**Hand-over: 2U rack rail depth adapter**

I visited a data-room installer today. Their 19 inch racks are the wrong depth for many slide rails, and patch cords foul the doors. They want a 2U depth adapter, sold in pairs, one per post. It should move the mounting face forward or back. One fixed shift is enough.

**Needs**
- Shift: 90 to 115 mm, measured from the post flange it is fixed to.
- Equipment mounts on it exactly as on the post: all six EIA-310 hole positions of 2U, 9.5 mm squares for cage nuts, hole columns 465.1 mm apart within 1.6 mm.
- The 450 mm opening between posts stays clear. Most sites use 10-32 or M5 screws, a few M6.
- Some old racks stand up to 8 mm too wide. The equipment spacing must still come right.
- Behind the post flange, a side wall stands 10 mm outside the hole line and runs up to 50 mm back.
- A standard 482.6 mm panel must go in and sit at the recessed position.
- Adapters may be stacked every 88.9 mm without touching.
- Load: 59 kg (130 lb) shared over four posts, or 9 kg (20 lb) of panels and shallow gear on two. Sag under 1 mm.
- Under 300 g the pair, without fixings.
- Fitted with a hand screwdriver of 6 mm shank. Fixings to the posts are supplied.
- Dry indoor rooms. Bare hands, so no sharp edges.

**Volume:** 5,000 pairs a year.

**Our shop:** a general metalwork firm with machining, welding, press tools, laser cutting, folding and finishing. Outside suppliers cover castings, extrusions, mouldings, plating and standard hardware.

**Design reasoning**

### What the rack and the load demand

I take the weight as shared equally between the posts.

- Four posts: 59 × 9.81 / 4 = 145 N per adapter.
- Two posts: 9 × 9.81 / 2 = 44 N per adapter.

I choose a shift of 101.6 mm (4 in), near the middle of the range. The moment at the post is then 145 × 0.1016 = 14.7 N m on four posts and 4.5 N m on two. Shallow gear adds its own overhang on two posts. Its centre of mass can lie (14.7 − 4.5) / 44 = 0.23 m beyond the mounting face before that case becomes the worse one at the post. The overhang also bends the equipment flange, whose screws sit 19.5 mm from the web, and I have not worked that out yet.

The harder demand is geometric. Both mounting faces need their holes on the same line, yet the plate joining them must avoid the 450 mm opening, the post's side wall and the edge of a recessed panel. Measured from the hole line, the opening begins 7.55 mm inboard, the panel's edge is 8.75 mm outboard and the side wall is 10 mm outboard.

### Keeping both hole lines at 465.1 mm

| Layout | What happens at the limits |
|---|---|
| Z with square bends | The two hole lines fall on opposite sides of the web. With heels of 7.1 and 19.5 mm they are 26.6 mm apart, so the pair is 53 mm wrong |
| Channel, flanges pointing outward | The webs stand beside the 450 mm opening, so a 482.6 mm panel cannot reach its recessed seat |
| Channel, flanges pointing inward | On a wide rack the screw heads sit 4 mm outboard in the flange. A web beyond them, slanted or not, reaches at least 4 + 4.75 + 1.5 = 10.25 mm, past the side wall's 10 mm |
| **Z with a slanted web** | The web starts inboard at the post and ends outboard at the equipment, so both hole lines agree |

I take the slanted Z. The web moves 26.6 mm sideways over 100.1 mm, a slant of 14.9 degrees. Each bend turns 104.9 degrees, in opposite directions, so the flanges stay parallel.

The bracket is symmetric about its mid-height. Turned end for end, the same piece serves the other post.

### Flange at the post

Before its radius, the heel is 7.1 mm from the hole line at mid-sheet. Its coated outer face comes to 7.33 mm, which leaves 465.1 − 2 × 7.33 = 450.4 mm between the pair. The free edge is 9 mm outboard, inside the side wall's 10 mm. The web does not reach 10 mm outboard until about 60 mm back, past the end of that wall.

Two slots, 76.2 mm apart, run across the flange. They are 6.5 × 9.5 mm before coating. The installer pushes the bracket outward until the heel ends of the slots meet the screws, which puts the squares on the hole line without measuring, apart from any float in the post's cage nuts. The slots reach 6.83 mm outboard once coated, so on a wide rack each bracket can come 6.83 − 4.83 / 2 = 4.4 mm inward, or 8.8 mm for the pair.

A 9.5 mm pan head just reaches the start of the bend radius. An M6 screw passes the slot, but its larger head pushes the bracket inward. So posts tapped M6 take the 10-32 screw too: at 4.8 mm it slips through their thread, which is 4.9 mm at its narrowest, into a hex nut on the far face.

### Flange at the equipment

Six 9.7 mm squares follow the rack pattern and come to about 9.56 mm after coating. Before its radius, the heel is 19.5 mm outboard at mid-sheet, so the flat seat runs 8.2 mm beyond the edge of a recessed panel. The panel needs that room to swing in, one end first. With a heel of 14.5 mm it would be about 2.6 mm too wide to pass the other bracket's post heel. Here a panel 3 mm thick has 484.6 − 482.6 = 2 mm to spare.

The height is 88.1 mm coated, which leaves 0.8 mm between stacked adapters. The standard's hole positions then leave only 1.03 mm of metal beyond each end square. I do not rely on that bridge to carry weight. Clamping does it: 145 N at a friction of 0.15 needs about 970 N, shared by two screws.

### Getting a screwdriver past the web

The slanted web crosses the screw axes about 27 mm from the post flange. A notch in each free edge, 40 mm long and 11 mm deep, opens that path. The driver enters through the end squares and leans about 1 degree, or about 2 degrees with the bracket set fully inward. It clears the notch floor by about 2 mm. The notch corners have 3 mm radii.

### How thick the sheet should be

The web stands on edge under the weight. At the notches it is 66 mm deep, with a section modulus of 1.5 × 66² / 6 = 1,090 mm³. The bending stress there is 145 × 85 / 1,090 = 11 MPa. Local bending around the screws and notch ends is much higher, as the weight hangs about 19 mm to one side of the web and twists it. I estimate peaks of 175 MPa against a yield of 235 MPa, to be tested.

Sideways load governs instead. One bracket alone reaches nominal yield at the notches at 235 × 24.7 / 85 = 68 N. In 1.0 mm sheet that falls to about 30 N. In 2 mm sheet the pair would weigh about 345 g and miss the mass limit. So the sheet is 1.5 mm. Aluminium of that thickness would bend about three times as far, so I use steel.

### Making 10,000 brackets a year

This volume would normally justify looking at a press tool. The 1.03 mm bridges are narrower than the sheet is thick, though, and punching would be likely to tear them. I cut the blank by laser.

| Piece | Material | Process | What it asks of the shape |
|---|---|---|---|
| Bracket, 2 | Mild steel S235, 1.5 mm | Laser: holes first, outline last | Holes may sit close to the edge |
| | | Press brake, two opposite bends | One inside radius of 1.2 mm. The slots end 2 mm from the bend, so a 6 mm V is used and the slot ends are checked on the first piece |
| | | Tumbling | Removes burrs under hands and cage nut hooks |
| | | Black powder coat, about 0.07 mm a face | Squares are cut oversize |
| Screw 10-32 × 5/8 in, 4 | Plated steel | Bought | Pan head of 9.5 mm |
| Screw M5 × 16 mm, 4 | Plated steel | Bought | Pan head of 9.5 mm, for posts tapped M5 |
| Hex nut 10-32, 4 | Plated steel | Bought | For posts tapped M6. Its corners reach 5.5 mm from the hole line, clear of the side wall |
| Cage nut 10-32, 4 | Steel nut, spring steel cage | Bought | Clips into the post. Where the post is tapped it is free for the bracket's squares, so it must also grip 1.64 mm of coated sheet. I look for a range of 0.8 to 2.0 mm and try a sample |

### Fitting order

1. Clip cage nuts into the post's outer 2U holes, with the nuts on the face away from the bracket, unless the post is tapped. A post tapped M5 takes the M5 screws.
2. Lay the rack flange on the post's front face to extend, or on its back face to recess. Start both screws. On a post tapped M6, put the 10-32 screws through the slots and the holes, and hold the hex nuts on them with a 3/8 in spanner.
3. Centre the slots on the screws in height, push the bracket outward against the screws and tighten through the end squares. On a wide rack, set the pair to 465.1 mm between hole columns instead of pushing it fully outward.
4. Clip the equipment's cage nuts into the squares and mount the equipment, lower screws first.

### Check against the brief

| Target | Verdict |
|---|---|
| Shift 90 to 115 mm | Met: 101.6 mm forward. A panel on the near side of the flange sits 100.1 mm behind the post flange |
| Six positions, 9.5 mm squares | Met for the holes: about 9.56 mm coated. The grip of the equipment's own cage nuts on 1.64 mm sheet is to be tested, as some ranges stop at 1.6 mm and others start at 1.7 mm |
| Columns 465.1 ± 1.6 mm | Met as drawn with 10-32 or M5, to be tested in production and on square-hole posts, where float in the cage nuts can set the columns wider. Posts tapped M6 take the 10-32 screws and hex nuts, as M6 heads would set the columns about 2 mm too close. A 1 degree error at the post bend moves the squares 1.8 mm, so each bracket is gauged to 0.8 mm |
| 450 mm clear | Met as drawn with 10-32 or M5 pan heads: 450.4 mm. That is only 0.2 mm spare a side, to be checked in production. M6 heads would leave about 448 mm, so no M6 screws are used |
| Racks 8 mm too wide | Met: 8.8 mm |
| Side wall at 10 mm | Met on tapped posts: about 0.8 mm spare. Float in cage nuts can use some of it, so square-hole posts are to be tested |
| 482.6 mm panel recessed | Met as drawn: a panel 3 mm thick swings in with 2 mm to spare. Hole columns 1.6 mm too close would leave 0.4 mm of that, so entry is to be tried on samples |
| Stacking at 88.9 mm | Met only if the slots are centred on the screws: 88.1 mm high, 0.8 mm apart. The slots let each bracket sit almost 0.8 mm high or low, so badly set neighbours can touch. As no M6 screws are used, the slots must be narrowed: 5.4 mm before coating would cut this to about 0.2 mm with 10-32 screws, besides any float in cage nuts |
| 59 kg and 9 kg | Estimated peaks of 175 MPa, with 145 N at the mounting face, are below yield; to be tested. Not shown for overhanging gear on two posts: the bending of the equipment flange has to be worked out before release |
| Sag under 1 mm | Estimated at 0.6 mm with 145 N at the mounting face, to be tested. Not shown for overhanging gear on two posts, until the bending of the equipment flange is worked out |
| Pair under 300 g | Not shown yet: about 265 g as drawn, which leaves 35 g a pair for the missing stiffener |
| 6 mm screwdriver | A tight fit, leaning about 1 degree; to be tested. Missed on posts tapped M6, where a 3/8 in spanner must also hold the nuts. This stays open: a nut that holds itself must replace the hex nut, or the buyer must be asked whether a spanner is allowed |
| Post fixings supplied | Met: four 10-32 screws and four cage nuts for square-hole posts and posts tapped 10-32, four M5 screws for posts tapped M5, and four hex nuts that take the 10-32 screws on posts tapped M6. Passing the screws through painted M6 threads is to be tried |
| Dry rooms, bare hands | Tumbled and coated; edges to be checked on samples |
| 5,000 pairs a year | Suits laser and brake; not costed |

The main weakness is sideways load. With local effects, I expect a lone bracket to begin yielding near 40 N at its far flange. Equipment ties the pair together, but a hard sideways shove could still bend the notch roots. I claim no sideways rating, but up to 59 kg could come down on someone, so the web and its post bend must be stiffened, and a loaded set shoved sideways to try them, before release. Safe strength sideways is missed until then. The stiffener's shape has to be worked out so that it clears the screwdriver, the side wall and a panel swinging in. The model below has no stiffener, and the adapter can't be released without one.

design.py (build123d, millimetres) builds the pieces and their assembly, and ends with product, the parts list, where each made piece names the folder of its shop programs. Its other words: order: each copy with the way it comes from, and how far; stands: false if it is held, hung or bolted down; mounted: what a wall, door or bench holds; carries: the load of its use; yearly: how many are made in a year; spec: the ratings, loads, sizes and flows of such a product; tools: tool points with their payload.

FILE: design.py
"""2U rack rail depth adapter: a pair of Z brackets that moves a rack's mounting face by 4 in."""
from math import atan2, degrees, hypot

from build123d import *


# Sheet
THICK = 1.5  # 16 gauge; 1.64 once coated, so the kit's cage nuts are of grip 0.8 to 2.0
BEND_R = 1.2
COAT = 0.07  # powder, on each face

# EIA-310 rack post
UNIT = 44.45
UNIT_GAP = 0.8  # between neighbours in the rack
HOLE_PITCH = 15.875  # between the three holes of a unit
SQUARE = 9.7  # leaves 9.5 for a cage nut, once coated
SQUARE_R = 0.3
SQUARES = [unit * UNIT / 2 + hole * HOLE_PITCH for unit in (-1, 1) for hole in (-1, 0, 1)]

# Bracket: x runs along the post, y away from it, z toward the rack's middle; the post's holes and the squares lie on z = 0.
# The rack flange's outer face goes on the front of the post to extend the rack, and on its back to recess.
HEIGHT = 2 * UNIT - UNIT_GAP - 2 * COAT  # EIA-310 2U panel: 88.1 once coated
OFFSET = 101.6  # 4 in, over both flanges
SPAN = OFFSET - THICK  # between their middles
CORNER_R = 3

# Rack flange: the bracket is pushed outward until the heel ends of its slots meet the screws, which puts the squares on 465.1
RACK_HEEL = 7.1
RACK_TIP = 9  # from the screws to the free edge
SLOT_LENGTH = 9.5
SLOT_WIDTH = 6.5
SLOT_END = 2.6  # from the screws to the heel end; for 10-32 or M5 pan heads
SLOT_MIDDLE = SLOT_END - SLOT_LENGTH / 2
SLOTS = [SQUARES[0], SQUARES[-1]]  # the outer holes of 2U, 76.2 apart

# Equipment flange
EQUIPMENT_HEEL = 19.5  # from the squares to the web; lets a 482.6 panel swing in to the recessed seat
EQUIPMENT_TIP = 6.5  # from the squares to the free edge
TIP_R = 0.5

# Web: it slants from heel to heel, so that the equipment keeps the rack's hole spacing
WEB_LENGTH = hypot(SPAN, RACK_HEEL + EQUIPMENT_HEEL)
SLANT = degrees(atan2(RACK_HEEL + EQUIPMENT_HEEL, SPAN))
WEB_PLANE = Plane.XY.offset(RACK_HEEL).rotated((-SLANT, 0, 0))

# Notches, along the web: where it crosses the axes of the screws, they let a 6 mm screwdriver through
NOTCH_START = 13
NOTCH_LENGTH = 40
NOTCH_DEPTH = 11

LYING = Pos(Z=RACK_TIP) * Rot(X=6.16)
STANDING = Pos(-92, 6, HEIGHT / 2) * Rot(Z=-18) * Rot(Y=90)

# Rating on four posts, shared by four supports; on two posts it is 9 kg
RATED_KG = 59
BRACKET_NEWTONS = round(RATED_KG * 9.81 / 4)


def make_bracket():
    with BuildPart() as bracket:
        # Z section, drawn along the middle of the sheet
        with BuildSketch(Plane.YZ):
            with BuildLine():
                FilletPolyline((0, -RACK_TIP), (0, RACK_HEEL), (SPAN, -EQUIPMENT_HEEL), (SPAN, EQUIPMENT_TIP),
                               radius=BEND_R + THICK / 2)
            trace(line_width=THICK)
        extrude(amount=HEIGHT / 2, both=True)

        # A notch in each free edge of the web
        with BuildSketch(WEB_PLANE):
            with Locations((0, NOTCH_START)), GridLocations(HEIGHT, 0, 2, 1):
                Rectangle(2 * NOTCH_DEPTH, NOTCH_LENGTH, align=(Align.CENTER, Align.MIN))
        extrude(amount=THICK, both=True, mode=Mode.SUBTRACT)
        fillet(bracket.edges(Select.LAST).filter_by(Axis(WEB_PLANE.origin, WEB_PLANE.z_dir)), CORNER_R)

        # Corners of the flanges
        corners = bracket.edges().filter_by(Axis.Y).group_by(Axis.Y)
        fillet(corners[0].group_by(Axis.Z)[0], CORNER_R)
        fillet(corners[-1].group_by(Axis.Z)[-1], TIP_R)

        # Slots for the screws into the post
        with BuildSketch(Plane.XZ):
            with Locations([(x, SLOT_MIDDLE) for x in SLOTS]):
                SlotOverall(SLOT_LENGTH, SLOT_WIDTH, rotation=90)
        extrude(amount=THICK, both=True, mode=Mode.SUBTRACT)

        # Cage nut holes, three to a unit
        with BuildSketch(Plane.XZ.offset(-SPAN)):
            with Locations([(x, 0) for x in SQUARES]):
                RectangleRounded(SQUARE, SQUARE, SQUARE_R)
        extrude(amount=THICK, both=True, mode=Mode.SUBTRACT)
    return bracket.part


if __name__ == "__main__":
    bracket = make_bracket()
    assembly = Compound(children=[
        LYING * bracket,  # Bracket-1
        STANDING * bracket,  # Bracket-2
    ])

product = {
    "name": "2U rack rail depth adapter",
    "yearly": 5000,
    # The 10-32 and M5 screws, cage nuts and hex nuts, four of each, that are packed loose with the pair are left out
    "pieces": {"Bracket": {"folder": "bracket", "material": "mild steel S235", "finish": "black paint"}},  # satin powder coat
    "order": [{"put": ["Bracket-1"]}, {"put": ["Bracket-2"], "from": [0, 0, 1], "travel": 30}],
    "stands": False,
    "mounted": ["Bracket-1", "Bracket-2"],  # held at the two slots only
    "carries": [{"on": ["Bracket-1"], "newtons": BRACKET_NEWTONS, "way": [1, 0, 0]},  # along the post
                {"on": ["Bracket-2"], "newtons": BRACKET_NEWTONS}],
    "spec": {
        "grams": 265,
        "rated_kg": RATED_KG,
        "loads": [{"on": "Bracket-2", "newtons": BRACKET_NEWTONS, "way": [0, 0, -1],
                   "at": list((STANDING * Pos(Y=SPAN)).position)}],
        "mates": [["Bracket-1", "rack 19 rail"], ["Bracket-2", "rack 19 rail"]],
        # Straight off the post, once the equipment is off
        "swap": {"pull": list(Plane(STANDING).y_dir), "grip": "Bracket-2", "tools": True},
    },
}
